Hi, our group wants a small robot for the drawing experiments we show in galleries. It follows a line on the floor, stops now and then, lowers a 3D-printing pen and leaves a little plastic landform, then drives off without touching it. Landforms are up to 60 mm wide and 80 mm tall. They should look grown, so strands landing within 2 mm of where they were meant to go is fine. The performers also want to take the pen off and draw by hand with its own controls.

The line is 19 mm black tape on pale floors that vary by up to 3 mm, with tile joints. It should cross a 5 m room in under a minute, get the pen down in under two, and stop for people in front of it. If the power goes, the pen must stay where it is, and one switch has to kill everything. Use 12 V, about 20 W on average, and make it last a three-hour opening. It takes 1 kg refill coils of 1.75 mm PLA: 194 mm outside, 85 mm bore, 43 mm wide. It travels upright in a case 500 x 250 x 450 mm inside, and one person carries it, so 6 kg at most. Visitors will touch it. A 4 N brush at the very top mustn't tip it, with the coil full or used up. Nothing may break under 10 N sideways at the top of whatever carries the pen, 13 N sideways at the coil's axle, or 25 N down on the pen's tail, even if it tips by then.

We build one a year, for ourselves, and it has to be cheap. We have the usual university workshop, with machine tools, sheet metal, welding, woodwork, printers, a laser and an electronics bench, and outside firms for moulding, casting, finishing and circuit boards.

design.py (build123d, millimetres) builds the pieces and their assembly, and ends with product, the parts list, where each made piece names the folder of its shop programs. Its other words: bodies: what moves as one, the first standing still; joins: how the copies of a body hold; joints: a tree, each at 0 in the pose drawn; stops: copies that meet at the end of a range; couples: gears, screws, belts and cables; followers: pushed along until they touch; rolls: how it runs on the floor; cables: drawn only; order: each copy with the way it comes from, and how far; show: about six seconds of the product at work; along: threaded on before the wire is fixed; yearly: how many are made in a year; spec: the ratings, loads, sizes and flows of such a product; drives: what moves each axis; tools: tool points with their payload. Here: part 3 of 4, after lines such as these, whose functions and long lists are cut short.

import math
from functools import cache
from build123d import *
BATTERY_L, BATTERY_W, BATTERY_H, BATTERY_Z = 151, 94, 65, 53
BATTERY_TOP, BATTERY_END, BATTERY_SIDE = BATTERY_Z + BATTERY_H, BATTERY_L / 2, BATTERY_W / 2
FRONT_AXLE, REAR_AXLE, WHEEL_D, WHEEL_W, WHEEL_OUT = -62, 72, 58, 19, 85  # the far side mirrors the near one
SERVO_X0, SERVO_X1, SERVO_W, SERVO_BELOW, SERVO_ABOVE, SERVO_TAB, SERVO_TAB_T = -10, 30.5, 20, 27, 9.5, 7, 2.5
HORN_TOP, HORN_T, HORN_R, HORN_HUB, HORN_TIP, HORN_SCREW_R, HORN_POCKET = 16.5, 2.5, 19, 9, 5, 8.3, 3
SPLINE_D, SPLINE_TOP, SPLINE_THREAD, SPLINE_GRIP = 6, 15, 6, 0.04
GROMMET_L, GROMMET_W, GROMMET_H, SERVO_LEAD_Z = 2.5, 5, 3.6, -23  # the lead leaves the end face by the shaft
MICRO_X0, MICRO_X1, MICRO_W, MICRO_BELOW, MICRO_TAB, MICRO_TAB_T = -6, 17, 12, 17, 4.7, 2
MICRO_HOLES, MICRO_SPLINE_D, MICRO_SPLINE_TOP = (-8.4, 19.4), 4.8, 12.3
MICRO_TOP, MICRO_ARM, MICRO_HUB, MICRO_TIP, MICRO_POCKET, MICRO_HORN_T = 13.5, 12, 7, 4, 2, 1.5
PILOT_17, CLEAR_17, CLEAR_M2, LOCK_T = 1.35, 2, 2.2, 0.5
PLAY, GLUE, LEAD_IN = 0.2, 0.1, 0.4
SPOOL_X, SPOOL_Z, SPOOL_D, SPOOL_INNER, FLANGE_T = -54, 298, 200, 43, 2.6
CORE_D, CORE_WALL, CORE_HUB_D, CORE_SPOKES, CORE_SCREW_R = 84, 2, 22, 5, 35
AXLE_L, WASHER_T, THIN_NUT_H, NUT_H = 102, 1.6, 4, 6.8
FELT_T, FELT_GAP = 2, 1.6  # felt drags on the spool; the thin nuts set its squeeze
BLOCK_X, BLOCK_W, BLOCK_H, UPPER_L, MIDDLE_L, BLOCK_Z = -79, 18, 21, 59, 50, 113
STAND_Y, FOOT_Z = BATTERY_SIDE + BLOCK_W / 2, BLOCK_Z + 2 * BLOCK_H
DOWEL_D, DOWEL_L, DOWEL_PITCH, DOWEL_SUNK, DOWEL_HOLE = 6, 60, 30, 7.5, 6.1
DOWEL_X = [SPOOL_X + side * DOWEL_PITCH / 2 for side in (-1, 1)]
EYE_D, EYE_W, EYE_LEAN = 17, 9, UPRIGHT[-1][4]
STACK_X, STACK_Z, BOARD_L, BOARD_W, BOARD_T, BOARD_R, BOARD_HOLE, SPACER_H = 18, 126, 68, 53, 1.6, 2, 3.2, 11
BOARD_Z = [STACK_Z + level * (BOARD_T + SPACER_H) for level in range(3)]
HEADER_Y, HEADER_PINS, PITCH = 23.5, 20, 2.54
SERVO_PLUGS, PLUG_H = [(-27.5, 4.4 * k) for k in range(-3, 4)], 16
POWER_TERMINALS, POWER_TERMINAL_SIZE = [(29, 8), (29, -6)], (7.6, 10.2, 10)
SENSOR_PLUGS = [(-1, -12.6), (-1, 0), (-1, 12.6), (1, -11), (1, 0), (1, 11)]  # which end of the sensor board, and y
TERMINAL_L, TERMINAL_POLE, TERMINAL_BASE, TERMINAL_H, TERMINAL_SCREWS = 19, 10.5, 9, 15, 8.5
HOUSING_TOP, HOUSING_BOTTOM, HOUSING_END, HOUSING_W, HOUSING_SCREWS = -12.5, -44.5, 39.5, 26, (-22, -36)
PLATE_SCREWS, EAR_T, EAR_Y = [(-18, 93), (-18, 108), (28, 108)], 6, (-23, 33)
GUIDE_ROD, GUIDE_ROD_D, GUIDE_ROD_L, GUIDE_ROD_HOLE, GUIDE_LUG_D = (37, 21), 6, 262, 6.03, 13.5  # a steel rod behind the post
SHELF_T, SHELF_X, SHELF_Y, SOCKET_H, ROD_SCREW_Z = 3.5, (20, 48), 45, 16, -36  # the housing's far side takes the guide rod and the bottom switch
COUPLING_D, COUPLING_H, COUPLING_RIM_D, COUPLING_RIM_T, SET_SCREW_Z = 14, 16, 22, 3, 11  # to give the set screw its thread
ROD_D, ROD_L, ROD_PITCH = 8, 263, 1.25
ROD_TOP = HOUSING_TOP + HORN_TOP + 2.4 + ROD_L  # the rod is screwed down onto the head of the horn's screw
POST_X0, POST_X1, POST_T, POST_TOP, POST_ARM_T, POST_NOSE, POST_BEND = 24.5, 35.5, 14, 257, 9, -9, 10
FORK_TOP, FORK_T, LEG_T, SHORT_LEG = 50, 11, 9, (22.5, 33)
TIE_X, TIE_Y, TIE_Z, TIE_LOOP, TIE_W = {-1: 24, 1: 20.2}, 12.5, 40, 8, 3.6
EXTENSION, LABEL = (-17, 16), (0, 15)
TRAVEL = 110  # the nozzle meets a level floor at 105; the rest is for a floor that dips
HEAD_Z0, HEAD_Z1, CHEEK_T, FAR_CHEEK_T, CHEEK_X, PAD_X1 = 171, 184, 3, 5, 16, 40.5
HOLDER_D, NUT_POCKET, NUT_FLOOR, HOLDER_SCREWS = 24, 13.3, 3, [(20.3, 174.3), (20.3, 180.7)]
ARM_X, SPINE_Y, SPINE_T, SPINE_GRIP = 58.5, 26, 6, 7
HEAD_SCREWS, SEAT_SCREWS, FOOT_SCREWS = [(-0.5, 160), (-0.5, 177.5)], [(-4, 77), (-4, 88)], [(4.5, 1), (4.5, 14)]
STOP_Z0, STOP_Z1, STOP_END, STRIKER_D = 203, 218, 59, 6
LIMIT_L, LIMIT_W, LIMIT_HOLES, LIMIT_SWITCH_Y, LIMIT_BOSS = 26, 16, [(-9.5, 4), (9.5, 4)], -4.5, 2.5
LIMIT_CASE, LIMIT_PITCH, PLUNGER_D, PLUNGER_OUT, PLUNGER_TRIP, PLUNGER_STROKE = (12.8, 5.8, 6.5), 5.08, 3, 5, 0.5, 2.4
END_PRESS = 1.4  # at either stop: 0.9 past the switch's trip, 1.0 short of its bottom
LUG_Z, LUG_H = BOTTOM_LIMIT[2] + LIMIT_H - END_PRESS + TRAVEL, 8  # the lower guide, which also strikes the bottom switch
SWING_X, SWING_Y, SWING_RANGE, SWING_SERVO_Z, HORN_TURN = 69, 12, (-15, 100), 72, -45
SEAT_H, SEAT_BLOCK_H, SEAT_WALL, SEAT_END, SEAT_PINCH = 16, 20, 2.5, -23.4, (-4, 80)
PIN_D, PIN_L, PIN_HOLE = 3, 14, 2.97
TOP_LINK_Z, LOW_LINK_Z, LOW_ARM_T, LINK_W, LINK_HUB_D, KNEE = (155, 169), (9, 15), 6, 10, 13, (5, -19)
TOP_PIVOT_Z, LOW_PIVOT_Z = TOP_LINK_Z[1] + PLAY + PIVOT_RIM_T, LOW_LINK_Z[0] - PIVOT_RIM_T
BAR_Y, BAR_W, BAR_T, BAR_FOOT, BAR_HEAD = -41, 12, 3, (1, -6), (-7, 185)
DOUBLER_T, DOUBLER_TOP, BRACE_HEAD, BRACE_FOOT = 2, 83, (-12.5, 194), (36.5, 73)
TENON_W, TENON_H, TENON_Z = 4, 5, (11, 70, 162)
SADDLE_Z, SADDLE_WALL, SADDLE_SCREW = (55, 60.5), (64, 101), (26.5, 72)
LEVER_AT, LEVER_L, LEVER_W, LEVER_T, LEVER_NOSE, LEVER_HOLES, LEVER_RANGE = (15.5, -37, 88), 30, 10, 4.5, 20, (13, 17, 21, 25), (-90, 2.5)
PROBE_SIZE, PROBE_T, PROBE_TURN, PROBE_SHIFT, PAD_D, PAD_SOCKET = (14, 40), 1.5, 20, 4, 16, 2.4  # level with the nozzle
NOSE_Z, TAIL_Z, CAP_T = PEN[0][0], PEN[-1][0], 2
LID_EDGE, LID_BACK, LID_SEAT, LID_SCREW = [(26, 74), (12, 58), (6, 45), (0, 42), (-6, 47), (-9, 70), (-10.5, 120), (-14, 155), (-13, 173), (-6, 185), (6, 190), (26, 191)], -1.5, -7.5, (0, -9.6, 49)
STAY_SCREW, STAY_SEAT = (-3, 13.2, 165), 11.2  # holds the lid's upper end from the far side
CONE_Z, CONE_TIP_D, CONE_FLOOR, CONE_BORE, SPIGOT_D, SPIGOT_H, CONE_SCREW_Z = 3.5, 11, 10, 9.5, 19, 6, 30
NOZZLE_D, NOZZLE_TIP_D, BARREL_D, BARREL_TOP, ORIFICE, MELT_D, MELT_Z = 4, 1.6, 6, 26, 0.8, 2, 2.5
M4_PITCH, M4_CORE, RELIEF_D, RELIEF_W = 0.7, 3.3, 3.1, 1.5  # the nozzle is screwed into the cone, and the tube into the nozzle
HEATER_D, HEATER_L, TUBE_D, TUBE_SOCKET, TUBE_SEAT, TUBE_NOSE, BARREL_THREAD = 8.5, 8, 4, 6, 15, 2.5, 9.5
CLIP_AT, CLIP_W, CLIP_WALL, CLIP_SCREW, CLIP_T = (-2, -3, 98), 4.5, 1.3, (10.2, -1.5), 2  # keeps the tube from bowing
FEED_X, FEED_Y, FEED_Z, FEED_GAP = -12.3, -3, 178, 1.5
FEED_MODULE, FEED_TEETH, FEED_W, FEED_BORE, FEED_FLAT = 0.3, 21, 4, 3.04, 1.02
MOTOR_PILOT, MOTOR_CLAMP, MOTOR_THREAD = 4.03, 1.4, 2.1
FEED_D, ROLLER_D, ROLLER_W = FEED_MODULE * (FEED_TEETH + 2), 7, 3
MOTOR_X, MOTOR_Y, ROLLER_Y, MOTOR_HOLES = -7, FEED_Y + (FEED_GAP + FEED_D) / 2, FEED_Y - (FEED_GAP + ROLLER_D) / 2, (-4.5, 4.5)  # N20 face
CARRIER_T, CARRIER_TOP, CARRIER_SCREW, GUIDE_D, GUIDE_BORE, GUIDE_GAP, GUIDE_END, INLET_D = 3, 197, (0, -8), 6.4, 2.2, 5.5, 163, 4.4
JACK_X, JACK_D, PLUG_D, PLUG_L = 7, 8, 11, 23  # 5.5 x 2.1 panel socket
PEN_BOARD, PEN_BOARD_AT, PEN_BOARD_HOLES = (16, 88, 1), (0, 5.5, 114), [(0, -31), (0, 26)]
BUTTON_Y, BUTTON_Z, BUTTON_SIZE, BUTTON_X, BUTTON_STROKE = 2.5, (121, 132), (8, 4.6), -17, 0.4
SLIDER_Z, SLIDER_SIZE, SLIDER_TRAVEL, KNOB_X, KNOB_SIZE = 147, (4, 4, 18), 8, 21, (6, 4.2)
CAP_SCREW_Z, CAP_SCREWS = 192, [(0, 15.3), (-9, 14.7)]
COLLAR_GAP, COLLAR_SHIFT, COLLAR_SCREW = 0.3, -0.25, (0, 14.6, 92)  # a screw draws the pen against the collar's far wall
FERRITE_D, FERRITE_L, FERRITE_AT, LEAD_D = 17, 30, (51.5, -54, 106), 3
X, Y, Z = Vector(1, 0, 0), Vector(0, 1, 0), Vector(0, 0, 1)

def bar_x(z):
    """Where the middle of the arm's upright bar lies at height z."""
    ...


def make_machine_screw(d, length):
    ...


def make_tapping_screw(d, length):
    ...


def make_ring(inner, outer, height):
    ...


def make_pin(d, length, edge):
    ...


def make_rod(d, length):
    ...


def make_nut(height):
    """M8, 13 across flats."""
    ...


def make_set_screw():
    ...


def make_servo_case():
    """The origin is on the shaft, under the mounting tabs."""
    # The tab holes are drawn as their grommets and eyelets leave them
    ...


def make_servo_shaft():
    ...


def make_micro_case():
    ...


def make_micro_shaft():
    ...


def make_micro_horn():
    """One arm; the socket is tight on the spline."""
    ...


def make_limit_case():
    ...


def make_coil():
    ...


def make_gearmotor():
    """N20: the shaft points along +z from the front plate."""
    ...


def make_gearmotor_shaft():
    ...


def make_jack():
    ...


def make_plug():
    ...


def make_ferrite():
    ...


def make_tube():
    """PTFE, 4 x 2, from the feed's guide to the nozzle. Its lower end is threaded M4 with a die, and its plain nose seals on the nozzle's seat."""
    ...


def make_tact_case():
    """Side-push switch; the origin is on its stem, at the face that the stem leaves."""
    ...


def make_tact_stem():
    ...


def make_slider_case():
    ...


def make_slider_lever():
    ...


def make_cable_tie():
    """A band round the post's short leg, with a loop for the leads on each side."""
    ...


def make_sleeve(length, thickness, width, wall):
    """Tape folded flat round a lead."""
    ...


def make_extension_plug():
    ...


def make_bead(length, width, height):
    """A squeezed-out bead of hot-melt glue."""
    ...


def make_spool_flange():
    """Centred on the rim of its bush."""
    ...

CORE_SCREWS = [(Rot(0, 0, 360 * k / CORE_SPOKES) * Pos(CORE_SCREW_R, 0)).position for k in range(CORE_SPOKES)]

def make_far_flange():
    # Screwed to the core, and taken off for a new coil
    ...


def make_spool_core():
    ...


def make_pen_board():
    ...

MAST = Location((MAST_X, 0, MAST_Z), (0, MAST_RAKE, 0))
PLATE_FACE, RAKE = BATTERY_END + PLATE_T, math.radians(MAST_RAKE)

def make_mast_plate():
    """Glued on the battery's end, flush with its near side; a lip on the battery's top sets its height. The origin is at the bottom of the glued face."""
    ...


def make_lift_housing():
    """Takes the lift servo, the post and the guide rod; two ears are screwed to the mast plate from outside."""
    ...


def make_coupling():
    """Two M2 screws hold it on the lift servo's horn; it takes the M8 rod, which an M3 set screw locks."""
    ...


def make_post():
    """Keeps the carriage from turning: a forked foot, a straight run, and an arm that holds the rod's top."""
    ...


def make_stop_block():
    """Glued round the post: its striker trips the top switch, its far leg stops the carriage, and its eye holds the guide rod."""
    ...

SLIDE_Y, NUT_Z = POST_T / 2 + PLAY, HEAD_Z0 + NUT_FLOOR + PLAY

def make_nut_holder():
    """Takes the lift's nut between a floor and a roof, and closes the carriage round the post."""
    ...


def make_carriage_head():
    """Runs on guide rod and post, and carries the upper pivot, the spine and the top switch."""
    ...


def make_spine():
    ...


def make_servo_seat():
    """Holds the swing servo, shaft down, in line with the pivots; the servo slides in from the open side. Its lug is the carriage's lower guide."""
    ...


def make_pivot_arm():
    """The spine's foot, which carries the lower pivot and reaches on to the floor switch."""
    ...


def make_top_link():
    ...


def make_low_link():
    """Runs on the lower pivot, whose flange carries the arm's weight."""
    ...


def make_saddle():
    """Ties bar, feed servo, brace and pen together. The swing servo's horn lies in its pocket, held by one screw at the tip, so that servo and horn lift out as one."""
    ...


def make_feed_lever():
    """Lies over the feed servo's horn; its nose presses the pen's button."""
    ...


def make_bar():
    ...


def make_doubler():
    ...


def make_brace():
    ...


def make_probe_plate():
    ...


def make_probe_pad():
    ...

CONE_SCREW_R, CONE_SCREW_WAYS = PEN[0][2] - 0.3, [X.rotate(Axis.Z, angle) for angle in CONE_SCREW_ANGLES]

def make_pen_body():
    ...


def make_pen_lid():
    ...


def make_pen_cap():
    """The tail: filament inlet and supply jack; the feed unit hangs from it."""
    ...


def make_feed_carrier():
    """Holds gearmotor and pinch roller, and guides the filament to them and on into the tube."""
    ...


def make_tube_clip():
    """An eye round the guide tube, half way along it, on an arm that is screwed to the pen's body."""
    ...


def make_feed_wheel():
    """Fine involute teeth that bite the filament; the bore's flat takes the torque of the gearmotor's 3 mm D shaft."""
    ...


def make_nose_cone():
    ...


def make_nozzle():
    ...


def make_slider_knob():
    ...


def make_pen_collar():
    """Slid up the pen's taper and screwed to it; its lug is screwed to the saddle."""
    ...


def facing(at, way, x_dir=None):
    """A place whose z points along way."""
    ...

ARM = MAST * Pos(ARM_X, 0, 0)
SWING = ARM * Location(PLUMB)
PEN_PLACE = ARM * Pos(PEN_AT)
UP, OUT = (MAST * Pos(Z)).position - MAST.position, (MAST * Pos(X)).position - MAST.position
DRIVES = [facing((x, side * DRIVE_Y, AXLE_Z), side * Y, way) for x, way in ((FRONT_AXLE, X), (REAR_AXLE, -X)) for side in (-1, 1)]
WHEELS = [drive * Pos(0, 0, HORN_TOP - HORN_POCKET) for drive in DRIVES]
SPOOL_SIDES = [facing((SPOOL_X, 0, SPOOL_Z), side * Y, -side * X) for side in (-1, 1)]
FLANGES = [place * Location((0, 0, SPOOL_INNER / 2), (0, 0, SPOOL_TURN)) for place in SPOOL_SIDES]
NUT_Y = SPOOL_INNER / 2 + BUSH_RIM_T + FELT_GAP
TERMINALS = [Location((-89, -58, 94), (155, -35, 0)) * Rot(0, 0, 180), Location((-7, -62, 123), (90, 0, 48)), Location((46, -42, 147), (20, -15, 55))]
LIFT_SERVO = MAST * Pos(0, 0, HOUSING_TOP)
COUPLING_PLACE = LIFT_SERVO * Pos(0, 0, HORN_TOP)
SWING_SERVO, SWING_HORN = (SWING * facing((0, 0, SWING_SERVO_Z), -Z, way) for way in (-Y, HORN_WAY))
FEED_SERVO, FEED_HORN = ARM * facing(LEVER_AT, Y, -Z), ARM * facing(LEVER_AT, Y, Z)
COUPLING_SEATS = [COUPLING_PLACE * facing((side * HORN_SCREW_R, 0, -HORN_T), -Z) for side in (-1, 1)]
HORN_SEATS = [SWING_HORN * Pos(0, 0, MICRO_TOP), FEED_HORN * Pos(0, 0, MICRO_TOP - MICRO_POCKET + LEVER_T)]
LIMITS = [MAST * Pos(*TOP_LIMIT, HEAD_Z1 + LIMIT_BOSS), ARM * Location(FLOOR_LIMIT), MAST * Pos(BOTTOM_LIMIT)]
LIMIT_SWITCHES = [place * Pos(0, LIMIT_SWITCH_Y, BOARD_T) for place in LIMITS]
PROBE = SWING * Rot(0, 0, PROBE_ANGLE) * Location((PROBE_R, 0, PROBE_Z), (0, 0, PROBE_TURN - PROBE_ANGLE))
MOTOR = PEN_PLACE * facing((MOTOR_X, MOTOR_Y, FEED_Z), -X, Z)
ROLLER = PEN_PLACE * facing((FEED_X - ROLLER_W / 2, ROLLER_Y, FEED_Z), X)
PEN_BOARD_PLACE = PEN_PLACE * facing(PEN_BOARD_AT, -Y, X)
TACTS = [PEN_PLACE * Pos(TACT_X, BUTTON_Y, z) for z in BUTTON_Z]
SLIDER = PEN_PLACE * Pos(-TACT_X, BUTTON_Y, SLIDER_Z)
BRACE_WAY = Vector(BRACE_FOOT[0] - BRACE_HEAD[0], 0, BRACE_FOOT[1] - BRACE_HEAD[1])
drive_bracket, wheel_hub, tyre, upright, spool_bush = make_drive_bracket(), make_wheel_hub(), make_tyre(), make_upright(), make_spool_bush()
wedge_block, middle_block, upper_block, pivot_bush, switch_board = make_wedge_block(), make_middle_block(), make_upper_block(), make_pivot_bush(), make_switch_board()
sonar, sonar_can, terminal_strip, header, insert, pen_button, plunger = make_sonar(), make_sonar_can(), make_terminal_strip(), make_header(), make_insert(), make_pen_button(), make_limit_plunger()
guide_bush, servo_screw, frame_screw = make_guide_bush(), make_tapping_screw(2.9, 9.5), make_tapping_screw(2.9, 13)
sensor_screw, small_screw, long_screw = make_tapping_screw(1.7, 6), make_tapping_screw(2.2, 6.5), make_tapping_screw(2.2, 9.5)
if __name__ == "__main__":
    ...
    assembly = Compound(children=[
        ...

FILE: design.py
        *[Pos(x, side * STAND_Y, BLOCK_Z - DOWEL_SUNK) * make_pin(DOWEL_D, DOWEL_L, 0.6) for side in (-1, 1) for x in DOWEL_X],  # Dowel
        facing((SPOOL_X, -STAND_Y - BLOCK_W / 2, BLOCK_Z + BLOCK_H), -Y, X) * make_bead(30, 4.5, 1.5),  # Block glue bead-1
        *[facing((SPOOL_X, side * STAND_Y, FOOT_Z), Z, -side * X) * upright for side in (-1, 1)],  # Upright
        Pos(SPOOL_X + 2, 1.3 - STAND_Y - BLOCK_W / 2, FOOT_Z) * make_bead(50, 2.4, 2.5),  # Upright glue bead-1
        FLANGES[1] * Pos(0, 0, -SPOOL_INNER / 2) * make_spool_core(),  # Spool core-1
        FLANGES[0] * make_spool_flange(),  # Spool flange-1
        FLANGES[1] * make_far_flange(),  # Far flange-1
        *[FLANGES[1] * Pos(at + Z * FLANGE_T) * servo_screw for at in CORE_SCREWS],  # Flange screw
        *[place * spool_bush for place in FLANGES],  # Spool bush
        SPOOL_SIDES[0] * make_coil(),  # Filament coil-1
        SPOOL_SIDES[0] * Pos(0, 0, AXLE_L / 2) * make_rod(ROD_D, AXLE_L),  # Spool axle-1
        *[place * Pos(0, 0, NUT_Y - FELT_T) * make_ring(8.4, 14, FELT_T) for place in SPOOL_SIDES],  # Felt washer
        *[place * Pos(0, 0, NUT_Y) * make_nut(THIN_NUT_H) for place in SPOOL_SIDES],  # Thin nut
        *[place * Pos(0, 0, NUT_Y + THIN_NUT_H + EYE_W) * make_ring(8.4, 16, WASHER_T) for place in SPOOL_SIDES],  # Nut washer
        *[place * Location((0, 0, NUT_Y + THIN_NUT_H + EYE_W + WASHER_T), (0, 0, 30)) * make_nut(NUT_H) for place in SPOOL_SIDES],  # Axle nut
        Pos(BATTERY_END, 0, BATTERY_Z) * make_mast_plate(),  # Mast plate-1
        MAST * make_lift_housing(),  # Lift housing-1
        *[facing((PLATE_FACE + EAR_T, y, z), X) * frame_screw for y, z in PLATE_SCREWS],  # Mast screw
        *[MAST * facing((HOUSING_END + LEG_T, 0, z), X) * make_tapping_screw(2.9, 16) for z in HOUSING_SCREWS],  # Post screw
        LIFT_SERVO * make_servo_case(),  # Lift servo-1
        LIFT_SERVO * make_servo_shaft(),  # Lift servo shaft-1
        COUPLING_PLACE * make_machine_screw(3, 6),  # Lift horn screw-1
        COUPLING_PLACE * make_coupling(),  # Coupling-1
        *[place * make_ring(CLEAR_M2, 5, LOCK_T) for place in (*COUPLING_SEATS, *HORN_SEATS)],  # Small lock washer
        *[place * Pos(0, 0, LOCK_T) * make_machine_screw(2, 6) for place in COUPLING_SEATS],  # Coupling screw
        COUPLING_PLACE * facing((0, ROD_D / 2 + 3, SET_SCREW_Z), Y) * make_set_screw(),  # Set screw-1
        MAST * Pos(0, 0, ROD_TOP) * make_rod(ROD_D, ROD_L),  # Lift rod-1
        MAST * make_post(),  # Post-1
        MAST * facing((HOUSING_END, -POST_T / 2, (HOUSING_BOTTOM + HOUSING_TOP) / 2), -Y, Z) * Pos(0, -2.2, 0) * make_bead(30, 4, 3),  # Post glue bead-1
        MAST * facing((POST_NOSE, 0, POST_TOP - POST_ARM_T / 2), -X, Y) * make_bead(POST_T, 5, 2),  # Eye glue bead-1
        MAST * facing((sum(SHORT_LEG) / 2, -POST_T / 2, HOUSING_TOP + SERVO_ABOVE + 3.6), -Y, X) * make_bead(10, 7, 3),  # Foot glue bead-1
        MAST * Pos(*GUIDE_ROD, STOP_Z1 - GUIDE_ROD_L) * make_pin(GUIDE_ROD_D, GUIDE_ROD_L, 0.5),  # Guide rod-1
        MAST * facing((GUIDE_ROD[0] + GUIDE_ROD_D / 2 + 6.5, GUIDE_ROD[1], ROD_SCREW_Z), X) * small_screw,  # Guide rod screw-1
        *[MAST * Pos(*GUIDE_ROD, z) * guide_bush for z in (HEAD_Z1, LUG_Z + LUG_H)],  # Guide bush
        MAST * make_cable_tie(),  # Cable tie-1
        MAST * Pos(EXTENSION[0], -TIE_Y, TIE_Z) * make_extension_plug(),  # Extension plug-1
        MAST * Pos(LABEL[0], -TIE_Y, TIE_Z) * make_sleeve(LABEL[1], 3.4, 8, 0.6),  # Lead label-1
        MAST * make_stop_block(),  # Stop block-1
        MAST * Pos(POST_X1 - 4, -POST_T / 2 - 2.7, STOP_Z1) * make_bead(13, 4.8, 5),  # Stop glue bead-1
        MAST * make_nut_holder(),  # Nut holder-1

        MAST * Location((0, 0, NUT_Z), (0, 0, 30)) * make_nut(NUT_H),  # Lift nut-1
        MAST * make_carriage_head(),  # Carriage head-1
        *[MAST * facing((x, SLIDE_Y + FAR_CHEEK_T, z), Y) * frame_screw for x, z in HOLDER_SCREWS],  # Holder screw
        ARM * facing((0, SPINE_Y + SPINE_T, 0), -Y, X) * make_spine(),  # Spine-1
        *[ARM * facing((x, SPINE_Y + SPINE_T, z), Y) * frame_screw for x, z in (*SEAT_SCREWS, *HEAD_SCREWS, *FOOT_SCREWS)],  # Spine screw
        ARM * make_servo_seat(),  # Servo seat-1
        ARM * make_pivot_arm(),  # Pivot arm-1
        *[SWING * facing((0, 0, z), way) * pivot_bush for z, way in ((TOP_PIVOT_Z, -Z), (LOW_PIVOT_Z, Z))],  # Pivot bush
        SWING_SERVO * make_micro_case(),  # Swing servo-1
        SWING_HORN * make_micro_shaft(),  # Swing servo shaft-1
        FEED_SERVO * make_micro_case(),  # Feed servo-1
        FEED_HORN * make_micro_shaft(),  # Feed servo shaft-1
        *[place * make_micro_horn() for place in (SWING_HORN, FEED_HORN)],  # Micro horn
        *[place * Pos(x, 0, MICRO_TAB_T) * small_screw for place in (SWING_SERVO, FEED_SERVO) for x in MICRO_HOLES],  # Tab screw
        SWING * facing((SEAT_PINCH[0], -MICRO_X1 - 6.5, SEAT_PINCH[1]), -Y) * small_screw,  # Seat screw-1
        HORN_SEATS[0] * Pos(0, 0, LOCK_T) * make_machine_screw(2, 6),  # Swing horn screw-1
        SWING_HORN * facing((MICRO_ARM, 0, MICRO_TOP - MICRO_HORN_T), -Z) * make_tapping_screw(1.7, 5),  # Saddle screw-1
        HORN_SEATS[1] * Pos(0, 0, LOCK_T) * make_machine_screw(2, 8),  # Horn screw-1
        FEED_HORN * Pos(0, 0, MICRO_TOP - MICRO_POCKET) * make_feed_lever(),  # Feed lever-1
        ARM * make_saddle(),  # Saddle-1
        ARM * make_top_link(),  # Top link-1
        ARM * make_low_link(),  # Low link-1
        *[SWING * Pos(0, 0, z) * make_pin(PIN_D, PIN_L, 0.3) for z in (TOP_LINK_Z[1] - PIN_L / 2, LOW_LINK_Z[1] - PIN_L)],  # Pivot pin
        ARM * facing((0, BAR_Y, 0), -Y, X) * make_bar(),  # Bar-1
        ARM * facing((0, BAR_Y - BAR_T, 0), -Y, X) * make_doubler(),  # Doubler-1
        ARM * facing((BRACE_HEAD[0], BAR_Y - BAR_T, BRACE_HEAD[1]), -Y, BRACE_WAY) * make_brace(),  # Brace-1
        ARM * facing((bar_x(TENON_Z[2] - 3) - 4, BAR_Y - BAR_T, TENON_Z[2] - 3), -Y, Z) * make_bead(16, 4, 1.5),  # Bar glue bead-1
        *[place * switch_board for place in LIMITS],  # Switch board
        *[place * Pos(x, y, BOARD_T) * small_screw for place in LIMITS for x, y in LIMIT_HOLES],  # Switch board screw
        *[place * make_limit_case() for place in LIMIT_SWITCHES],  # End switch
        *[place * Pos(0, 0, -pressed) * plunger for place, pressed in zip(LIMIT_SWITCHES, (END_PRESS, 0, 0))],  # End switch plunger
        PROBE * Pos(0, 0, PROBE_T) * make_probe_pad(),  # Probe pad-1
        PROBE * make_probe_plate(),  # Probe plate-1
        PEN_PLACE * make_pen_body(),  # Pen body-1
        PEN_PLACE * make_pen_lid(),  # Pen lid-1
        PEN_PLACE * make_pen_cap(),  # Pen cap-1
        PEN_PLACE * make_pen_collar(),  # Pen collar-1
        PEN_PLACE * make_nose_cone(),  # Nose cone-1
        PEN_PLACE * make_nozzle(),  # Nozzle-1
        PEN_PLACE * Pos(0, 0, CONE_FLOOR) * make_ring(BARREL_D + GLUE, HEATER_D, HEATER_L),  # Heater-1
        PEN_PLACE * make_tube(),  # Guide tube-1
        PEN_PLACE * make_tube_clip(),  # Tube clip-1
        PEN_PLACE * facing((*CLIP_SCREW, CLIP_AT[2]), -Y) * sensor_screw,  # Clip screw-1
        PEN_PLACE * make_feed_carrier(),  # Feed carrier-1
        MOTOR * make_gearmotor(),  # Feed motor-1
        MOTOR * make_gearmotor_shaft(),  # Feed motor shaft-1
        *[MOTOR * Pos(x, 0, MOTOR_CLAMP) * make_machine_screw(1.6, 3) for x in MOTOR_HOLES],  # Motor screw
        MOTOR * Pos(0, 0, MOTOR_X - FEED_X - FEED_W / 2) * make_feed_wheel(),  # Feed wheel-1
        ROLLER * Pos(0, 0, -0.3) * make_pin(PIN_D, 10, 0.3),  # Roller pin-1
        ROLLER * make_ring(PIN_D, 4.3, ROLLER_W),  # Roller inner ring-1
        ROLLER * make_ring(4.4, ROLLER_D, ROLLER_W),  # Roller outer ring-1
        PEN_PLACE * Pos(JACK_X, 0, TAIL_Z) * make_jack(),  # Jack-1
        PEN_PLACE * Location((JACK_X, 0, TAIL_Z - CAP_T - THIN_NUT_H), (0, 0, 0)) * make_nut(THIN_NUT_H),  # Jack nut-1
        PEN_PLACE * Pos(JACK_X, 0, TAIL_Z + 2) * make_plug(),  # Plug-1
        ARM * Pos(FERRITE_AT) * make_ferrite(),  # Ferrite-1
        PEN_BOARD_PLACE * make_pen_board(),  # Pen board-1
        *[PEN_BOARD_PLACE * Pos(x, y, PEN_BOARD[2]) * small_screw for x, y in PEN_BOARD_HOLES],  # Pen board screw
        *[place * make_tact_case() for place in TACTS],  # Pen switch
        *[place * make_tact_stem() for place in TACTS],  # Pen switch stem
        *[PEN_PLACE * Pos(BUTTON_X, BUTTON_Y, z) * pen_button for z in BUTTON_Z],  # Pen button
        SLIDER * make_slider_case(),  # Speed slider-1
        SLIDER * make_slider_lever(),  # Speed slider lever-1
        PEN_PLACE * Pos(KNOB_X, BUTTON_Y, SLIDER_Z) * make_slider_knob(),  # Slider knob-1
        PEN_PLACE * facing(CONE_SCREW_WAYS[0] * CONE_SCREW_R + Z * CONE_SCREW_Z, CONE_SCREW_WAYS[0]) * small_screw,  # Pen screw-1
        PEN_PLACE * facing((*CARRIER_SCREW, CARRIER_TOP - 2), -Z) * small_screw,  # Pen screw-2
        PEN_PLACE * facing((*CAP_SCREWS[0], CAP_SCREW_Z), Y) * small_screw,  # Pen screw-3
        PEN_PLACE * facing(LID_SCREW, -Y) * small_screw,  # Pen screw-4
        PEN_PLACE * facing(COLLAR_SCREW, Y) * small_screw,  # Pen screw-5
        PEN_PLACE * facing(STAY_SCREW, Y) * small_screw,  # Pen screw-6
        PEN_PLACE * facing(CONE_SCREW_WAYS[1] * CONE_SCREW_R + Z * CONE_SCREW_Z, CONE_SCREW_WAYS[1]) * small_screw,  # Pen screw-7
        PEN_PLACE * facing((*CAP_SCREWS[1], CAP_SCREW_Z), Y) * small_screw,  # Pen screw-8
        ARM * facing((SADDLE_SCREW[0], BAR_Y - BAR_T, SADDLE_SCREW[1]), -Y) * long_screw,  # Collar screw-1
    ])


# ---------------------------------------------------------------- the product
def made(folder, material, finish):
    return {"folder": folder, "material": material, "finish": finish}


def bought(name, finish, material, grams, **more):
    return {"bought": name, "finish": finish, "material": material, "grams": grams, **more}


def tapped(d, pitch, start, end):
    return {"male": False, "d": d, "pitch": pitch, "from": list(start), "to": list(end)}


def threaded(d, pitch, start, end):
    return {**tapped(d, pitch, start, end), "male": True}


BLACK, GREY, WHITE, AMBER, RED = "#161616 plastic", "#85827e plastic", "#e9e5dc plastic", "#c9a818 plastic", "#c0281e plastic"
WHEEL_SERVO = "continuous-rotation standard servo 6 V 1.5 A, 1.1 N m, metal gears, two ball bearings, analogue (stands still without pulses)"
MICRO_SERVO = "micro servo 6 V 0.7 A, 0.22 N m, metal gears"
SONAR, END_SWITCH, TACT = "ultrasonic module HC-SR04 5 V", "change-over push end switch 13 x 6 with return spring and through-hole pins, trips at 0.5 of 2.4 mm, 30 V 0.1 A", "side-push tact switch with return spring, 12 V 50 mA"
GEARMOTOR, POT = "DC gear motor N20 12 V 0.3 A, 380:1 in the 9 mm gearbox, 17 rpm", "slide potentiometer 10k, 8 mm travel"
HORN_THREAD = [tapped(3, 0.5, (0, 0, SPLINE_TOP), (0, 0, SPLINE_TOP - SPLINE_THREAD))]
MICRO_THREAD = [tapped(2, 0.4, (0, 0, MICRO_SPLINE_TOP), (0, 0, MICRO_SPLINE_TOP - SPLINE_THREAD))]

PIECES = {
    # Sintered nylon comes white, and is dyed or painted to its colour
    "Drive bracket": made("drive_bracket", "PETG", BLACK),
    "Wheel hub": made("wheel_hub", "PA12", BLACK),
    "Tyre": made("tyre", "TPU", "#7c7c78 plastic"),
    "Nose bracket": made("nose_bracket", "PA12", BLACK),
    "Switch bracket": made("switch_bracket", "PA12", "#cfc6bd plastic"),
    "Board tray": made("board_tray", "PETG", BLACK),
    "Controller board": made("controller_board", "FR4", "#a3261a plastic"),
    "Sensor board": made("sensor_board", "FR4", "#1b2420 plastic"),
    "Power board": made("power_board", "FR4", "#1a2030 plastic"),
    "Switch board": made("switch_board", "FR4", RED),
    "Pen board": made("pen_board", "FR4", "#17703a plastic"),
    "Wedge block": made("wedge_block", "pine", "pine"),
    "Middle block": made("middle_block", "pine", "pine"),
    "Upper block": made("upper_block", "pine", "pine"),
    "Upright": made("upright", "PA12", BLACK),
    "Spool core": made("spool_core", "PA12", BLACK),
    "Spool flange": made("spool_flange", "PETG", BLACK),
    "Far flange": made("far_flange", "PETG", BLACK),
    "Spool bush": made("spool_bush", "acetal (POM)", BLACK),
    "Mast plate": made("mast_plate", "PETG", "#55534f plastic"),
    "Lift housing": made("lift_housing", "PETG", BLACK),
    "Coupling": {**made("coupling", "aluminium 6061-T6", "#202020 anodised"),
                 "threads": [tapped(ROD_D, ROD_PITCH, (0, 0, COUPLING_H), (0, 0, 0)), tapped(3, 0.5, (0, COUPLING_D / 2, SET_SCREW_Z), (0, ROD_D / 2, SET_SCREW_Z)),
                             *[tapped(2, 0.4, (side * HORN_SCREW_R, 0, 0), (side * HORN_SCREW_R, 0, COUPLING_RIM_T)) for side in (-1, 1)]]},
    "Post": made("post", "PETG", GREY),
    "Stop block": made("stop_block", "PA12", WHITE),
    "Nut holder": made("nut_holder", "PA12", GREY),
    "Carriage head": made("carriage_head", "PA12", WHITE),
    "Spine": made("spine", "ABS", "#cfcac2 plastic"),
    "Servo seat": made("servo_seat", "PA12", BLACK),
    "Pivot arm": made("pivot_arm", "PA12", WHITE),
    "Pivot bush": made("pivot_bush", "acetal (POM)", RED),
    "Guide bush": made("guide_bush", "acetal (POM)", BLACK),
    "Feed lever": made("feed_lever", "PA12", BLACK),
    "Saddle": made("saddle", "PA12", BLACK),
    "Top link": made("top_link", "PA12", WHITE),
    "Low link": made("low_link", "PA12", WHITE),
    "Bar": made("bar", "ABS", WHITE),
    "Doubler": made("doubler", "ABS", WHITE),
    "Brace": made("brace", "ABS", WHITE),
    "Probe pad": made("probe_pad", "PA12", AMBER),
    "Probe plate": made("probe_plate", "ABS", WHITE),
    "Pen body": made("pen_body", "PA12", "#4b4946 plastic"),
    "Pen lid": made("pen_lid", "PA12", "#dcd4da plastic"),
    "Pen cap": made("pen_cap", "PA12", "#dcd4da plastic"),
    "Pen collar": made("pen_collar", "PA12", "#b5a238 plastic"),
    "Nose cone": {**made("nose_cone", "PTFE", BLACK), "threads": [tapped(NOZZLE_D, M4_PITCH, (0, 0, CONE_FLOOR), (0, 0, CONE_Z))]},
    "Nozzle": {**made("nozzle", "brass C360", "brass"),
               "threads": [threaded(NOZZLE_D, M4_PITCH, (0, 0, CONE_Z), (0, 0, CONE_FLOOR - RELIEF_W)), tapped(TUBE_D, M4_PITCH, (0, 0, BARREL_TOP), (0, 0, BARREL_TOP - BARREL_THREAD))]},
    "Tube clip": made("tube_clip", "PA12", WHITE),
    "Feed carrier": made("feed_carrier", "PA12", WHITE),
    "Feed wheel": made("feed_wheel", "brass C360", "brass"),
    "Pen button": made("pen_button", "PA12", WHITE),
    "Slider knob": made("slider_knob", "PA12", BLACK),
    "Battery": bought("sealed lead-acid battery 12 V 7.2 Ah, 151 x 65 x 94", "#1e1f1d plastic", "ABS", 2680),
    "Wheel servo": bought(WHEEL_SERVO, BLACK, "ABS", 52),
    "Wheel servo shaft": bought(WHEEL_SERVO, "brass", "brass", 2, threads=HORN_THREAD),
    "Lift servo": bought(WHEEL_SERVO, BLACK, "ABS", 52),
    "Lift servo shaft": bought(WHEEL_SERVO, "brass", "brass", 2, threads=HORN_THREAD),
    "Swing servo": bought(MICRO_SERVO, BLACK, "ABS", 12.5),
    "Swing servo shaft": bought(MICRO_SERVO, "brass", "brass", 1, threads=MICRO_THREAD),
    "Feed servo": bought(MICRO_SERVO, BLACK, "ABS", 12.5),
    "Feed servo shaft": bought(MICRO_SERVO, "brass", "brass", 1, threads=MICRO_THREAD),
    "Servo horn": bought("two-armed horn for a 25-tooth spline", BLACK, "PA6-GF30", 1),
    "Micro horn": bought("one-armed horn for a 21-tooth spline", BLACK, "PA6-GF30", 0.3),
    "Feed motor": bought(GEARMOTOR, "steel", "steel", 9.5, threads=[tapped(1.6, 0.35, (x, 0, 0), (x, 0, -MOTOR_THREAD)) for x in MOTOR_HOLES]),
    "Feed motor shaft": bought(GEARMOTOR, "steel", "steel", 0.7),
    "Sonar": bought(SONAR, "#27354f plastic", "FR4", 4.5),
    "Sonar can": bought(SONAR, "aluminium", "aluminium", 2),
    "Line sensor": bought("three-channel infrared reflectance sensor module 5 V", BLACK, "FR4", 4),
    "End switch": bought(END_SWITCH, BLACK, "PA6", 0.7),
    "End switch plunger": bought(END_SWITCH, AMBER, "PA6", 0.1),
    "Pen switch": bought(TACT, "steel", "PA6", 0.2),
    "Pen switch stem": bought(TACT, BLACK, "PA6", 0.02),
    "Speed slider": bought(POT, "steel", "PA6", 0.8),
    "Speed slider lever": bought(POT, BLACK, "PA6", 0.06),
    "Main switch": {"bought": "SWITCH rocker", "finish": BLACK},
    "Blade receptacle": bought("insulated flag receptacle 4.8 x 0.8, spring clip, 15 A", BLACK, "brass", 0.8),  # pulled off to charge the battery in place
    "Fuse holder": bought("in-line blade fuse holder with fuse 10 A 32 V", BLACK, "PA6", 9),
    "Terminal strip": bought("screw terminal strip, 2 poles, 16 A", "#ece8e2 plastic", "PA6", 7),
    "Stacking header": bought("stacking header 1 x 20 with a keying plug, 2.54 mm, 3 A a pin", BLACK, "PBT-GF30", 2.5),
    "Pin header": bought("pin header 1 x 20 with long pins, 2.54 mm, 3 A a pin", BLACK, "PBT-GF30", 1.2),
    "Servo plug": bought("three-pin servo plug on its polarised header, 3 A", BLACK, "PBT-GF30", 0.5),
    "Power terminal": bought("board screw terminal, 2 poles, 5.08 mm, 16 A", "#2a55a8 plastic", "PA6", 2),
    "Extension plug": bought("in-line plug and socket of a servo lead", BLACK, "PBT-GF30", 1),
    "Lead label": bought("tape flag on a lead", "white plastic", "PVC", 0.1),
    "Harness wrap": bought("masking tape, wrapped round two wires", "#d9cdb8 paper", "paper", 0.6),
    "Spacer": bought("nylon spacer 3.2 x 6 x 11", BLACK, "PA6", 0.25),
    "Filament coil": bought("PLA filament 1.75 mm, 1 kg refill coil", "#e8221a plastic", "PLA", 1000),
    "Heater": bought("ceramic ring heater 12 V 10 W with thermistor and thermal fuse", "white plastic", "ceramic", 0.8),
    "Guide tube": bought("PTFE tube 4 x 2", "white plastic", "PTFE", 3, flexible=True, threads=[threaded(TUBE_D, M4_PITCH, (0, 0, TUBE_SEAT + TUBE_NOSE), (0, 0, BARREL_TOP + 2))]),
    "Jack": {"bought": "JACK 5.5x2.1", "finish": BLACK},
    "Jack nut": {"bought": "ISO4035 M8x1"},
    "Plug": bought("moulded barrel plug 5.5 x 2.1, 12 V 3 A", BLACK, "PVC", 4),
    "Ferrite": bought("ferrite sleeve 17 x 30, moulded on the lead", BLACK, "ferrite", 16),
    "Cable tie": bought("cable tie 3.6", "#e6e2dc plastic", "PA6", 0.4, flexible=True),
    # The beads are squeezed from a glue gun; they are drawn, and put on, as smooth solid shapes
    "Block glue bead": bought("hot-melt adhesive, bead 30 x 4.5", AMBER, "EVA", 0.2),
    "Post glue bead": bought("hot-melt adhesive, bead 30 x 4", AMBER, "EVA", 0.2),
    "Stop glue bead": bought("hot-melt adhesive, bead 13 x 5", AMBER, "EVA", 0.2),
    "Eye glue bead": bought("hot-melt adhesive, bead 14 x 5", AMBER, "EVA", 0.1),
    "Bar glue bead": bought("hot-melt adhesive, bead 16 x 4", AMBER, "EVA", 0.1),
    "Foot glue bead": bought("hot-melt adhesive, bead 10 x 7", AMBER, "EVA", 0.1),
    "Sonar glue bead": bought("hot-melt adhesive, bead 13 x 10", AMBER, "EVA", 0.6),
    "Upright glue bead": bought("hot-melt adhesive, bead 50 x 2.4", "#8a8a5c plastic", "EVA", 0.2),
    "Dowel": bought("beech dowel 6 x 60", "beech", "beech", 1.2),
    "Wheel washer": bought("wide washer 3.2 x 12 x 1", "zinc steel", "steel", 0.8),
    "Wheel screw": {"bought": "ISO7045 M3x20", "finish": "brass"},
    "Lift horn screw": {"bought": "ISO7045 M3x6"},
    "Stack screw": {"bought": "ISO7045 M3x30"},
    "Horn screw": {"bought": "ISO7045 M2x8"},
    "Motor screw": {"bought": "ISO7045 M1.6x3"},
    "Set screw": {"bought": "ISO4026 M3x3"},
    "Insert": {"bought": "INSERT M3x4"},
    **{name: {"bought": "TAPPING 2.9x9.5"} for name in ("Servo screw", "Flange screw")},
    **{name: {"bought": "TAPPING 2.9x13"} for name in ("Mast screw", "Spine screw", "Holder screw")},
    "Post screw": {"bought": "TAPPING 2.9x16"},
    **{name: {"bought": "ISO7045 M2x6"} for name in ("Coupling screw", "Swing horn screw")},
    "Lock washer": {"bought": "DIN137 M3", "finish": "zinc steel"},
    "Small lock washer": {"bought": "DIN137 M2"},
    **{name: {"bought": "TAPPING 1.7x6"} for name in ("Sensor screw", "Clip screw")},
    "Saddle screw": {"bought": "TAPPING 1.7x5"},
    **{name: {"bought": "TAPPING 2.2x6.5"} for name in ("Tab screw", "Switch board screw", "Pen screw", "Pen board screw", "Seat screw", "Guide rod screw")},
    "Collar screw": {"bought": "TAPPING 2.2x9.5"},
    "Spool axle": {"bought": f"ROD M8x{AXLE_L}"},
    "Lift rod": {"bought": f"ROD M8x{ROD_L}", "finish": "#5d6163 steel"},
    "Guide rod": bought(f"hardened and ground linear shaft {GUIDE_ROD_D} h6 x {GUIDE_ROD_L}", "steel", "steel", 58),
    "Axle nut": {"bought": "ISO4032 M8"},
    "Lift nut": {"bought": "ISO4032 M8"},
    "Thin nut": {"bought": "ISO4035 M8"},
    "Nut washer": {"bought": "ISO7089 M8"},
    "Felt washer": bought("felt washer 8.4 x 14 x 2", "#2a2a2a felt", "felt", 0.1),
    "Pivot pin": bought(f"dowel pin 3 m6 x {PIN_L}, knurled over half its length", "steel", "steel", 0.8),  # the knurl, which bites the nylon, isn't drawn
    "Roller pin": bought("dowel pin 3 m6 x 10, knurled over half its length", "steel", "steel", 0.55),  # likewise
    "Roller inner ring": {"bought": "BEARING 683"},
    "Roller outer ring": {"bought": "BEARING 683"},
}


def copies(piece, *numbers):
    return [f"{piece}-{n}" for n in numbers]


def upto(piece, last, first=1):
    return copies(piece, *range(first, last + 1))


def one(*pieces):
    return [f"{piece}-1" for piece in pieces]


def spot(place, *point):
    return [round(v, 3) for v in (place * Pos(*point)).position]


def hinge(name, on, moves, at, axis, **more):
    return {"name": name, "type": "hinge", "on": on, "moves": moves, "at": at, "axis": list(axis), **more}


def slide(name, on, moves, at, axis, span, **more):
    return {"name": name, "type": "slide", "on": on, "moves": moves, "at": at, "axis": list(axis), "range": list(span), **more}


WHEEL_NAMES = ["front near wheel", "front far wheel", "rear near wheel", "rear far wheel"]
BODIES = {
    "chassis": one("Battery"),
    **{name: [f"{piece}-{n}" for piece in ("Wheel servo shaft", "Servo horn", "Wheel hub", "Tyre", "Wheel washer", "Lock washer", "Wheel screw")] for n, name in enumerate(WHEEL_NAMES, 1)},
    "spool": one("Spool core", "Filament coil", "Spool flange", "Far flange") + upto("Flange screw", CORE_SPOKES) + upto("Spool bush", 2),
    "lift screw": ["Servo horn-5"] + one("Lift servo shaft", "Lift horn screw", "Coupling", "Set screw", "Lift rod") + upto("Coupling screw", 2) + upto("Small lock washer", 2),
    "carriage": one("Carriage head", "Nut holder", "Lift nut", "Spine", "Servo seat", "Seat screw", "Pivot arm", "Swing servo") + upto("Switch board", 2) + upto("End switch", 2)
    + upto("Holder screw", 2) + upto("Spine screw", 6) + upto("Pivot bush", 2) + upto("Guide bush", 2) + upto("Tab screw", 2) + upto("Switch board screw", 4),
    "top plunger": one("End switch plunger"),
    "bottom plunger": ["End switch plunger-3"],
    "arm": one("Saddle", "Swing servo shaft", "Micro horn", "Swing horn screw", "Saddle screw", "Top link", "Low link", "Bar", "Doubler", "Brace", "Feed servo", "Pen body", "Pen lid", "Pen cap", "Pen collar",
               "Nose cone", "Nozzle", "Heater", "Guide tube", "Tube clip", "Clip screw", "Feed carrier", "Feed motor", "Roller pin", "Roller inner ring", "Jack", "Jack nut", "Plug", "Ferrite", "Pen board", "Speed slider")
    + upto("Pivot pin", 2) + ["Small lock washer-3"] + copies("Tab screw", 3, 4) + upto("Motor screw", 2)
    + upto("Pen board screw", 2) + upto("Pen switch", 2) + upto("Pen screw", 8) + one("Collar screw", "Bar glue bead"),
    "floor probe": ["End switch plunger-2", *one("Probe pad", "Probe plate")],
    "feed lever": ["Horn screw-1", "Small lock washer-4", "Micro horn-2", *one("Feed servo shaft", "Feed lever")],
    "feed wheel": one("Feed motor shaft", "Feed wheel"),
    "pinch roller": one("Roller outer ring"),
    "feed button": ["Pen switch stem-1", "Pen button-1"],
    "reverse button": ["Pen switch stem-2", "Pen button-2"],
    "speed knob": one("Speed slider lever", "Slider knob"),
}

JOINTS = [
    *[hinge(name, "chassis", name, spot(place, 0, 0, WHEEL_W / 2), Y) for name, place in zip(WHEEL_NAMES, WHEELS)],
    hinge("spool", "chassis", "spool", [SPOOL_X, 0, SPOOL_Z], Y, holds_by=["Felt washer-1", "Spool bush-1"]),
    slide("lift", "chassis", "carriage", spot(MAST, *GUIDE_ROD, HEAD_Z0), UP, (-TRAVEL, 0)),
    hinge("lift screw", "chassis", "lift screw", spot(COUPLING_PLACE, 0, 0, 0), UP),
    hinge("swing", "carriage", "arm", spot(SWING, 0, 0, SWING_SERVO_Z), Z, range=list(SWING_RANGE)),
    # The lever's pressing angle is trimmed in the controller; past it the servo yields as a spring, and presses with some 3 N.
    hinge("feed lever", "arm", "feed lever", spot(FEED_HORN, 0, 0, MICRO_TOP), Y, range=list(LEVER_RANGE)),
    hinge("feed", "arm", "feed wheel", spot(PEN_PLACE, FEED_X, MOTOR_Y, FEED_Z), OUT),
    hinge("pinch roller", "arm", "pinch roller", spot(PEN_PLACE, FEED_X, ROLLER_Y, FEED_Z), OUT),
    *[slide(name, "arm", name, spot(place, 0, 0, 0), OUT, (0, BUTTON_STROKE)) for name, place in zip(("feed button", "reverse button"), TACTS)],
    slide("speed knob", "arm", "speed knob", spot(SLIDER, 0, 0, 0), UP, (-SLIDER_TRAVEL / 2, SLIDER_TRAVEL / 2), holds_by=one("Speed slider", "Speed slider lever")),
    slide("top plunger", "carriage", "top plunger", spot(LIMIT_SWITCHES[0], 0, 0, LIMIT_CASE[2]), UP, (END_PRESS - PLUNGER_STROKE, END_PRESS)),
    slide("bottom plunger", "chassis", "bottom plunger", spot(LIMIT_SWITCHES[2], 0, 0, LIMIT_CASE[2]), UP, (-PLUNGER_STROKE, 0)),
    # The probe trips with the nozzle 0.3 above the floor at every swing; its plate bridges tile joints. Where the floor dips by more than 4, the bottom switch ends the descent.
    slide("floor probe", "carriage", "floor probe", spot(LIMIT_SWITCHES[1], 0, 0, LIMIT_CASE[2]), Z, (0, PLUNGER_STROKE)),
]


def joined(how, piece, *others):
    return [[piece, other, how] for other in others]


JOINS = [
    *joined("glue", "Battery-1", *upto("Drive bracket", 2), *upto("Wedge block", 2), *upto("Middle block", 2), *one("Nose bracket", "Switch bracket", "Fuse holder", "Board tray", "Mast plate")),
    *joined("clamp", "Battery-1", *upto("Blade receptacle", 2)),
    *[[f"Tyre-{n}", f"Wheel hub-{n}", "press"] for n in (1, 2, 3, 4)],
    # Horns are pushed on splines, whose teeth carry the torque, and held by their screws
    *[[f"Servo horn-{n}", shaft, "press"] for n, shaft in enumerate([*upto("Wheel servo shaft", 4), "Lift servo shaft-1"], 1)],
    ["Micro horn-1", "Swing servo shaft-1", "press"], ["Micro horn-2", "Feed servo shaft-1", "press"],
    ["Main switch-1", "Switch bracket-1", "snap"],  # by the switch's own barbs, which aren't drawn
    *joined("press", "Board tray-1", *upto("Insert", 4)),  # knurled, and melted in
    # Each header's socket is drawn; the pins of the board above, which plug into it, aren't
    *joined("solder", "Controller board-1", *copies("Stacking header", 1, 2)),
    *joined("solder", "Sensor board-1", *copies("Stacking header", 3, 4)),
    *joined("solder", "Power board-1", "Stacking header-5", "Pin header-1", *upto("Power terminal", 2)),
    *joined("solder", "Power board-1", *upto("Servo plug", 7)),  # only the header is soldered; the plug pulls off it
    *[[f"{lower}-{n}", f"{upper}-{n}", "glue"] for n in (1, 2) for lower, upper in (("Wedge block", "Middle block"), ("Middle block", "Upper block"), ("Upper block", "Upright"))],
    *[[f"Dowel-{n}", f"{piece}-{(n + 1) // 2}", "glue"] for n in (1, 2, 3, 4) for piece in ("Wedge block", "Middle block", "Upper block", "Upright")],
    ["Harness wrap-1", "Wedge block-1", "glue"],  # the tape is held by the wires in it, and only lies against the wood
    ["Block glue bead-1", "Upper block-1", "glue"], ["Stop glue bead-1", "Stop block-1", "glue"], ["Bar glue bead-1", "Bar-1", "glue"],
    ["Sonar glue bead-1", "Switch bracket-1", "glue"], ["Upright glue bead-1", "Upper block-1", "glue"],
    *joined("glue", "Post-1", *one("Post glue bead", "Eye glue bead", "Foot glue bead")),
    ["Post-1", "Lift servo-1", "glue"],  # the short leg is bedded in hot-melt on the servo's case; the long one is screwed
    ["Spool flange-1", "Spool core-1", "glue"],
    *joined("press", "Spool core-1", *upto("Spool bush", 2)),  # captive between their rims and the felts
    ["Stop block-1", "Post-1", "glue"], ["Cable tie-1", "Post-1", "tie"],
    ["Lift nut-1", "Nut holder-1", "glue"],  # keeps it in its slot until the rod is in; floor and roof take the thrust
    ["Pivot bush-1", "Carriage head-1", "press"], ["Pivot bush-2", "Pivot arm-1", "press"],  # captive between their rims and the links
    ["Guide bush-1", "Carriage head-1", "press"], ["Guide bush-2", "Servo seat-1", "press"],
    ["Pivot pin-1", "Top link-1", "press"], ["Pivot pin-2", "Low link-1", "press"],
    *joined("glue", "Bar-1", *one("Top link", "Low link", "Saddle", "Doubler", "Brace")),
    ["Saddle-1", "Brace-1", "glue"],
    *[[f"End switch-{n}", f"Switch board-{n}", "solder"] for n in (1, 2, 3)],
    *joined("glue", "Probe pad-1", "End switch plunger-2", "Probe plate-1"),
    ["Pen cap-1", "Pen body-1", "snap"],
    ["Heater-1", "Nozzle-1", "glue"],  # set in high-temperature ceramic cement
    ["Feed wheel-1", "Feed motor shaft-1", "glue"],  # retaining compound keeps it from sliding along the shaft
    *joined("press", "Roller pin-1", *one("Feed carrier", "Roller inner ring")),
    ["Plug-1", "Jack-1", "press"],  # held by the jack's contact spring, and pulls out
    *joined("solder", "Pen board-1", *upto("Pen switch", 2), "Speed slider-1"),
    *[[f"Pen button-{n}", f"Pen switch stem-{n}", "glue"] for n in (1, 2)],
    ["Slider knob-1", "Speed slider lever-1", "glue"],
]


def put(names, way=None, travel=40, **more):
    return {"put": [names] if isinstance(names, str) else names, **({} if way is None else {"from": list(way), "travel": travel}), **more}


def group(name, *steps):
    return {"group": name, "steps": list(steps)}


def axle_steps(n):
    """One drive bracket with its two servos."""
    steps = [put(f"Drive bracket-{n}")]
    for k, way in ((2 * n - 1, -Y), (2 * n, Y)):
        steps += [put([f"Wheel servo-{k}", f"Wheel servo shaft-{k}"], -Z), put(upto("Servo screw", 4 * k, 4 * k - 3), way, 15), put(f"Servo horn-{k}", way, 10)]
    return [group(f"axle {n}", *steps), put(f"@axle {n}", -Z, 20)]


def wheel_steps(n):
    way = Y if n % 2 == 0 else -Y
    return [group(f"wheel {n}", put(f"Wheel hub-{n}"), put(f"Tyre-{n}", -way, 25)), put(f"@wheel {n}", way, 20), put(f"Wheel washer-{n}", way, 15),
            put(f"Lock washer-{n}", way, 15), put(f"Wheel screw-{n}", way, 25)]


def sonar_steps(n):
    return [put([f"Sonar-{n}", *copies("Sonar can", 2 * n - 1, 2 * n)], -X, 20), put(upto("Sensor screw", 4 * n, 4 * n - 3), -X, 25)]


def both_sides(*pieces):
    return [put(f"{piece}-{n}", way, 60) for piece in pieces for n, way in ((1, -Y), (2, Y))]


def block_steps(n):
    return [group(f"blocks {n}", put(f"Wedge block-{n}"), put(copies("Dowel", 2 * n - 1, 2 * n), Z, 15), put(f"Middle block-{n}", Z, 60), put(f"Upper block-{n}", Z, 40)),
            put(f"@blocks {n}", Y if n == 2 else -Y, 20)]


def switch_steps(n, way):
    return [group(f"end switch {n}", put(f"Switch board-{n}"), put([f"End switch-{n}", f"End switch plunger-{n}"], way, 10)),
            put(f"@end switch {n}", way, 15), put(copies("Switch board screw", 2 * n - 1, 2 * n), way, 15)]


ORDER = [
    put("Battery-1"), *axle_steps(1), *axle_steps(2),
    group("nose", put("Nose bracket-1"), *sonar_steps(1), put("Line sensor-1", -Z, 10), put(copies("Sensor screw", 9, 10), -Z, 15)), put("@nose", -X, 20),
    group("switch", put("Switch bracket-1"), *sonar_steps(2), put("Main switch-1", Z, 25), put("Sonar glue bead-1", Z, 10)), put("@switch", -X, 20),
    *[step for n in (1, 2, 3, 4) for step in wheel_steps(n)],
    group("controller", put("Controller board-1"), put(copies("Stacking header", 1, 2), Z, 10)),
    group("sensor board", put("Sensor board-1"), put(copies("Stacking header", 3, 4), Z, 10)),
    group("power board", put("Power board-1"), put(["Stacking header-5", "Pin header-1", *upto("Power terminal", 2)], Z, 10), put(upto("Servo plug", 7), Z, 10)),
    group("stack", put("Board tray-1"), put(upto("Insert", 4), Z, 10), put("@controller", Z, 25), put(upto("Spacer", 4), Z, 20), put("@sensor board", Z, 20),
          put(upto("Spacer", 8, 5), Z, 20), put("@power board", Z, 20), put(upto("Stack screw", 4), Z, 40)),
    put("@stack", Z, 20), put("Fuse holder-1", Z, 20),
    *block_steps(1), *block_steps(2), put("Block glue bead-1", -Y, 10),
    group("spool", put("Spool core-1"), *both_sides("Spool bush"), put("Spool flange-1", -Y, 20), put("Filament coil-1", Y, 55), put("Far flange-1", Y, 20),
          put(upto("Flange screw", CORE_SPOKES), Y, 15)),
    group("spool stand", put("@spool"), put("Spool axle-1", -Y, 110), *both_sides("Felt washer", "Thin nut", "Upright", "Nut washer", "Axle nut")),
    put("@spool stand", Z, 30), put("Upright glue bead-1", -Y, 10),

    group("feed unit", put("Feed carrier-1"), put("Roller pin-1", -OUT, 15), put(one("Roller inner ring", "Roller outer ring"), -OUT, 10),
          put(one("Feed motor", "Feed motor shaft"), OUT, 30), put(upto("Motor screw", 2), -OUT, 15), put("Feed wheel-1", -OUT, 15)),
    group("tail", put("Pen cap-1"), put("Jack-1", UP, 20), put("Jack nut-1", -UP, 25), put("@feed unit", -UP, 40), put("Pen screw-2", -UP, 40)),
    group("hot end", put("Nozzle-1"), put("Heater-1", UP, 20)),
    group("pen nose", put("Nose cone-1"), put("@hot end", UP, 40)),
    group("pen board", put("Pen board-1"), *[put([f"Pen switch-{n}", f"Pen switch stem-{n}"], -Y, 10) for n in (1, 2)], put(one("Speed slider", "Speed slider lever"), -Y, 10)),
    # The guide tube is fed in straight from the open tail, through clip and pillar, and screwed down on the nozzle's seat; the tail then slides over its upper end
    group("pen", put("Pen body-1"), put("@pen board", path=[list(-Y * 4.5), list(UP * 140)]), put(upto("Pen board screw", 2), -Y, 30), put(upto("Pen button", 2), -OUT, 15),
          put("Slider knob-1", OUT, 20), put("Tube clip-1", -Y, 20), put("Clip screw-1", -Y, 20), put("@pen nose", -UP, 15), put("Guide tube-1", in_place="threaded"),
          put("@tail", UP, 45), put(copies("Pen screw", 3, 8), Y, 12), put("Pen lid-1", -Y, 25), put("Pen screw-4", -Y, 12), put("Pen screw-6", Y, 12), put("Pen collar-1", -UP, 140), put("Pen screw-5", Y, 12),
          *[put(f"Pen screw-{n}", OUT * way.X + Y * way.Y, 12) for n, way in zip((1, 7), CONE_SCREW_WAYS)]),
    group("saddle", put("Saddle-1"), put(one("Feed servo", "Feed servo shaft"), Y, 25), put(copies("Tab screw", 3, 4), Y, 20), put("Micro horn-2", Y, 10), put("Feed lever-1", Y, 10),
          put("Small lock washer-4", Y, 10), put("Horn screw-1", Y, 12)),
    group("seat", put("Servo seat-1"), put("Guide bush-2", UP, 15), put(one("Swing servo", "Swing servo shaft"), X, 25), put(copies("Tab screw", 1, 2), -Z, 20), put("Seat screw-1", -Y, 12),
          put("Micro horn-1", -Z, 10), put("Small lock washer-3", -Z, 10), put("Swing horn screw-1", -Z, 12)),
    group("top link", put("Top link-1"), put("Pivot pin-1", Z, 15)),
    group("low link", put("Low link-1"), put("Pivot pin-2", -Z, 15)),
    group("head", put("Carriage head-1"), put("Pivot bush-1", -Z, 25), put("Guide bush-1", UP, 15), *switch_steps(1, UP)),
    group("pivot arm", put("Pivot arm-1"), put("Pivot bush-2", Z, 20), *switch_steps(2, -Z), put("Probe pad-1", -Z, 10), put("Probe plate-1", -Z, 10)),
    group("carriage", put("@seat"), put("@saddle", -Z, 60), put("Saddle screw-1", Z, 12), put("Bar-1", -Y, 10), put("@top link", Y, 10), put("@low link", Y, 10),
          put("Doubler-1", -Y, 10), put("Spine-1", Y, 10), put(copies("Spine screw", 1, 2), Y, 20), put("@head", Z, 40), put(copies("Spine screw", 3, 4), Y, 20),
          put("@pivot arm", -Z, 40), put(copies("Spine screw", 5, 6), Y, 20), put("@pen", path=[list(Y * 3), list(OUT * 40)]), put("Collar screw-1", -Y, 12), put("Brace-1", -Y, 10), put("Bar glue bead-1", -Y, 10)),
    group("coupling", put("Coupling-1"), put("Servo horn-5", -UP, 10), put(upto("Small lock washer", 2), -UP, 10), put(upto("Coupling screw", 2), -UP, 12)),
    group("mast", put("Lift housing-1"), put(one("Lift servo", "Lift servo shaft"), UP, 35), put(upto("Servo screw", 20, 17), UP, 20), put("@coupling", UP, 10), put("Lift horn screw-1", UP, 25),
          *switch_steps(3, UP), put("Post-1", path=[list(UP * 0.5), list(-Y * 40)]), put(upto("Post screw", 2), OUT, 20)),
    put("Mast plate-1", X, 20), put("@mast", X, 20), put(upto("Mast screw", 3), X, 20), put(one("Post glue bead", "Foot glue bead"), -Y, 10), put("Eye glue bead-1", -OUT, 10),
    put("@carriage", OUT, 60),
    group("nut holder", put("Nut holder-1"), put("Lift nut-1", Y, 22)), put("@nut holder", -OUT, 25), put(upto("Holder screw", 2), Y, 15),
    put("Guide rod-1", UP, 270), put("Guide rod screw-1", OUT, 12),
    put("Lift rod-1", UP, 270), put("Set screw-1", Y, 10), put("Stop block-1", path=[list(UP * 16), list(OUT * 30)]), put("Stop glue bead-1", UP, 10),
    # Last, the nozzle's gap is set at the collar's screw.
    put(upto("Terminal strip", 3), -Y, 40), put("Harness wrap-1", in_place="wound"), put(upto("Blade receptacle", 2), Y, 15),
    # Ferrite, extension plug and label come on their leads, and hang there
    put("Plug-1", UP, 15), put("Ferrite-1", -Y, 20), put("Extension plug-1", -Y, 20), put("Lead label-1", -Y, 20), put("Cable tie-1", in_place="tied"),
]


def on(body, place, *points):
    """Points of a cable that ride on a body, given in the frame of place; a fourth item is the cable's direction there."""
    return [(body, (place * Pos(p[:3])).position, (place * Pos(p[3])).position - place.position if len(p) > 3 else None) for p in points]


def fixed(*points):
    return on("chassis", Location(), *points)


def cable(d, colour, *runs):
    points, through = [point for run in runs for point in run], []
    for k, (body, at, way) in enumerate(points):
        steps = [(b[1] - a[1]).normalized() for a, b in zip(points[max(k - 1, 0):k + 1], points[max(k - 1, 0) + 1:k + 2])]
        through.append([body, [round(v, 2) for v in at], [round(v, 3) for v in (sum(steps, Vector()) if way is None else way).normalized()]])
    return {"d": d, "finish": f"{colour} plastic", "through": through}


def ribbon(d, colours, across, *runs, start=None):
    """A flat lead, one cable for each core. across: how the cores lie side by side at its last point; start: the row of pins at its first point, to which it twists evenly."""
    cores = [{**cable(d, colour, *runs), "through": []} for colour in colours]
    points, lies = cable(d, colours[0], *runs)["through"][::-1], []
    for _, _, way in points:
        across = (across - Vector(way) * across.dot(Vector(way))).normalized()
        lies.append(across)
    twist = 0 if start is None else across.get_signed_angle(start, Vector(way)) / (len(points) - 1)
    for n, ((body, at, way), lie) in enumerate(zip(points, lies)):
        lie = lie.rotate(Axis((0, 0, 0), way), n * twist)
        for k, core in enumerate(cores):
            core["through"].insert(0, [body, [round(v, 2) for v in Vector(at) + lie * d * (k - (len(cores) - 1) / 2)], way])
    return cores


def pin_row(place, way):
    """The way from a plug's first pin to its last, given in the frame of place."""
    return (place * Pos(way)).position - place.position


def into_servo_plug(k):
    x, y = SERVO_PLUGS[k]
    return fixed((STACK_X + x, y, BOARD_Z[2] + BOARD_T + PLUG_H, -Z))


def into_sensor_plug(k, aside=0):
    end, y = SENSOR_PLUGS[k]
    return fixed((STACK_X + end * BOARD_L / 2, y + aside, BOARD_Z[1] + BOARD_T + 2.5, -end * X))


def into_power_terminal(k, pole):
    x, y = POWER_TERMINALS[k]
    return fixed((STACK_X + x + 1, y + pole * PITCH, BOARD_Z[2] + BOARD_T + 3.5, -X))


def into_pen_plug(plug, socket, pole):
    pitch, height = socket
    return on("arm", PEN_BOARD_PLACE, (plug[0] + pole * pitch / 2, plug[1], PEN_BOARD[2] + height, -Z))


def at_strip(k, end, pole, leaves):
    """The mouth of a terminal strip's pole."""
    return on("chassis", TERMINALS[k], (end * (TERMINAL_L / 2 - 3), pole * TERMINAL_POLE / 2, TERMINAL_BASE / 2, X * end * (1 if leaves else -1)))


def from_wheel_servo(k):
    """The lead leaves its grommet, and turns round the bottom of the case toward the robot's middle."""
    x = SERVO_X0 - GROMMET_L
    return on("chassis", DRIVES[k], (x, 0, SERVO_LEAD_Z, -X), (x - 4, 0, -SERVO_BELOW - 2, -Z), (x + 6, 0, -SERVO_BELOW - 10, X), (SERVO_X1 + 8, 0, -SERVO_BELOW - 10, X))
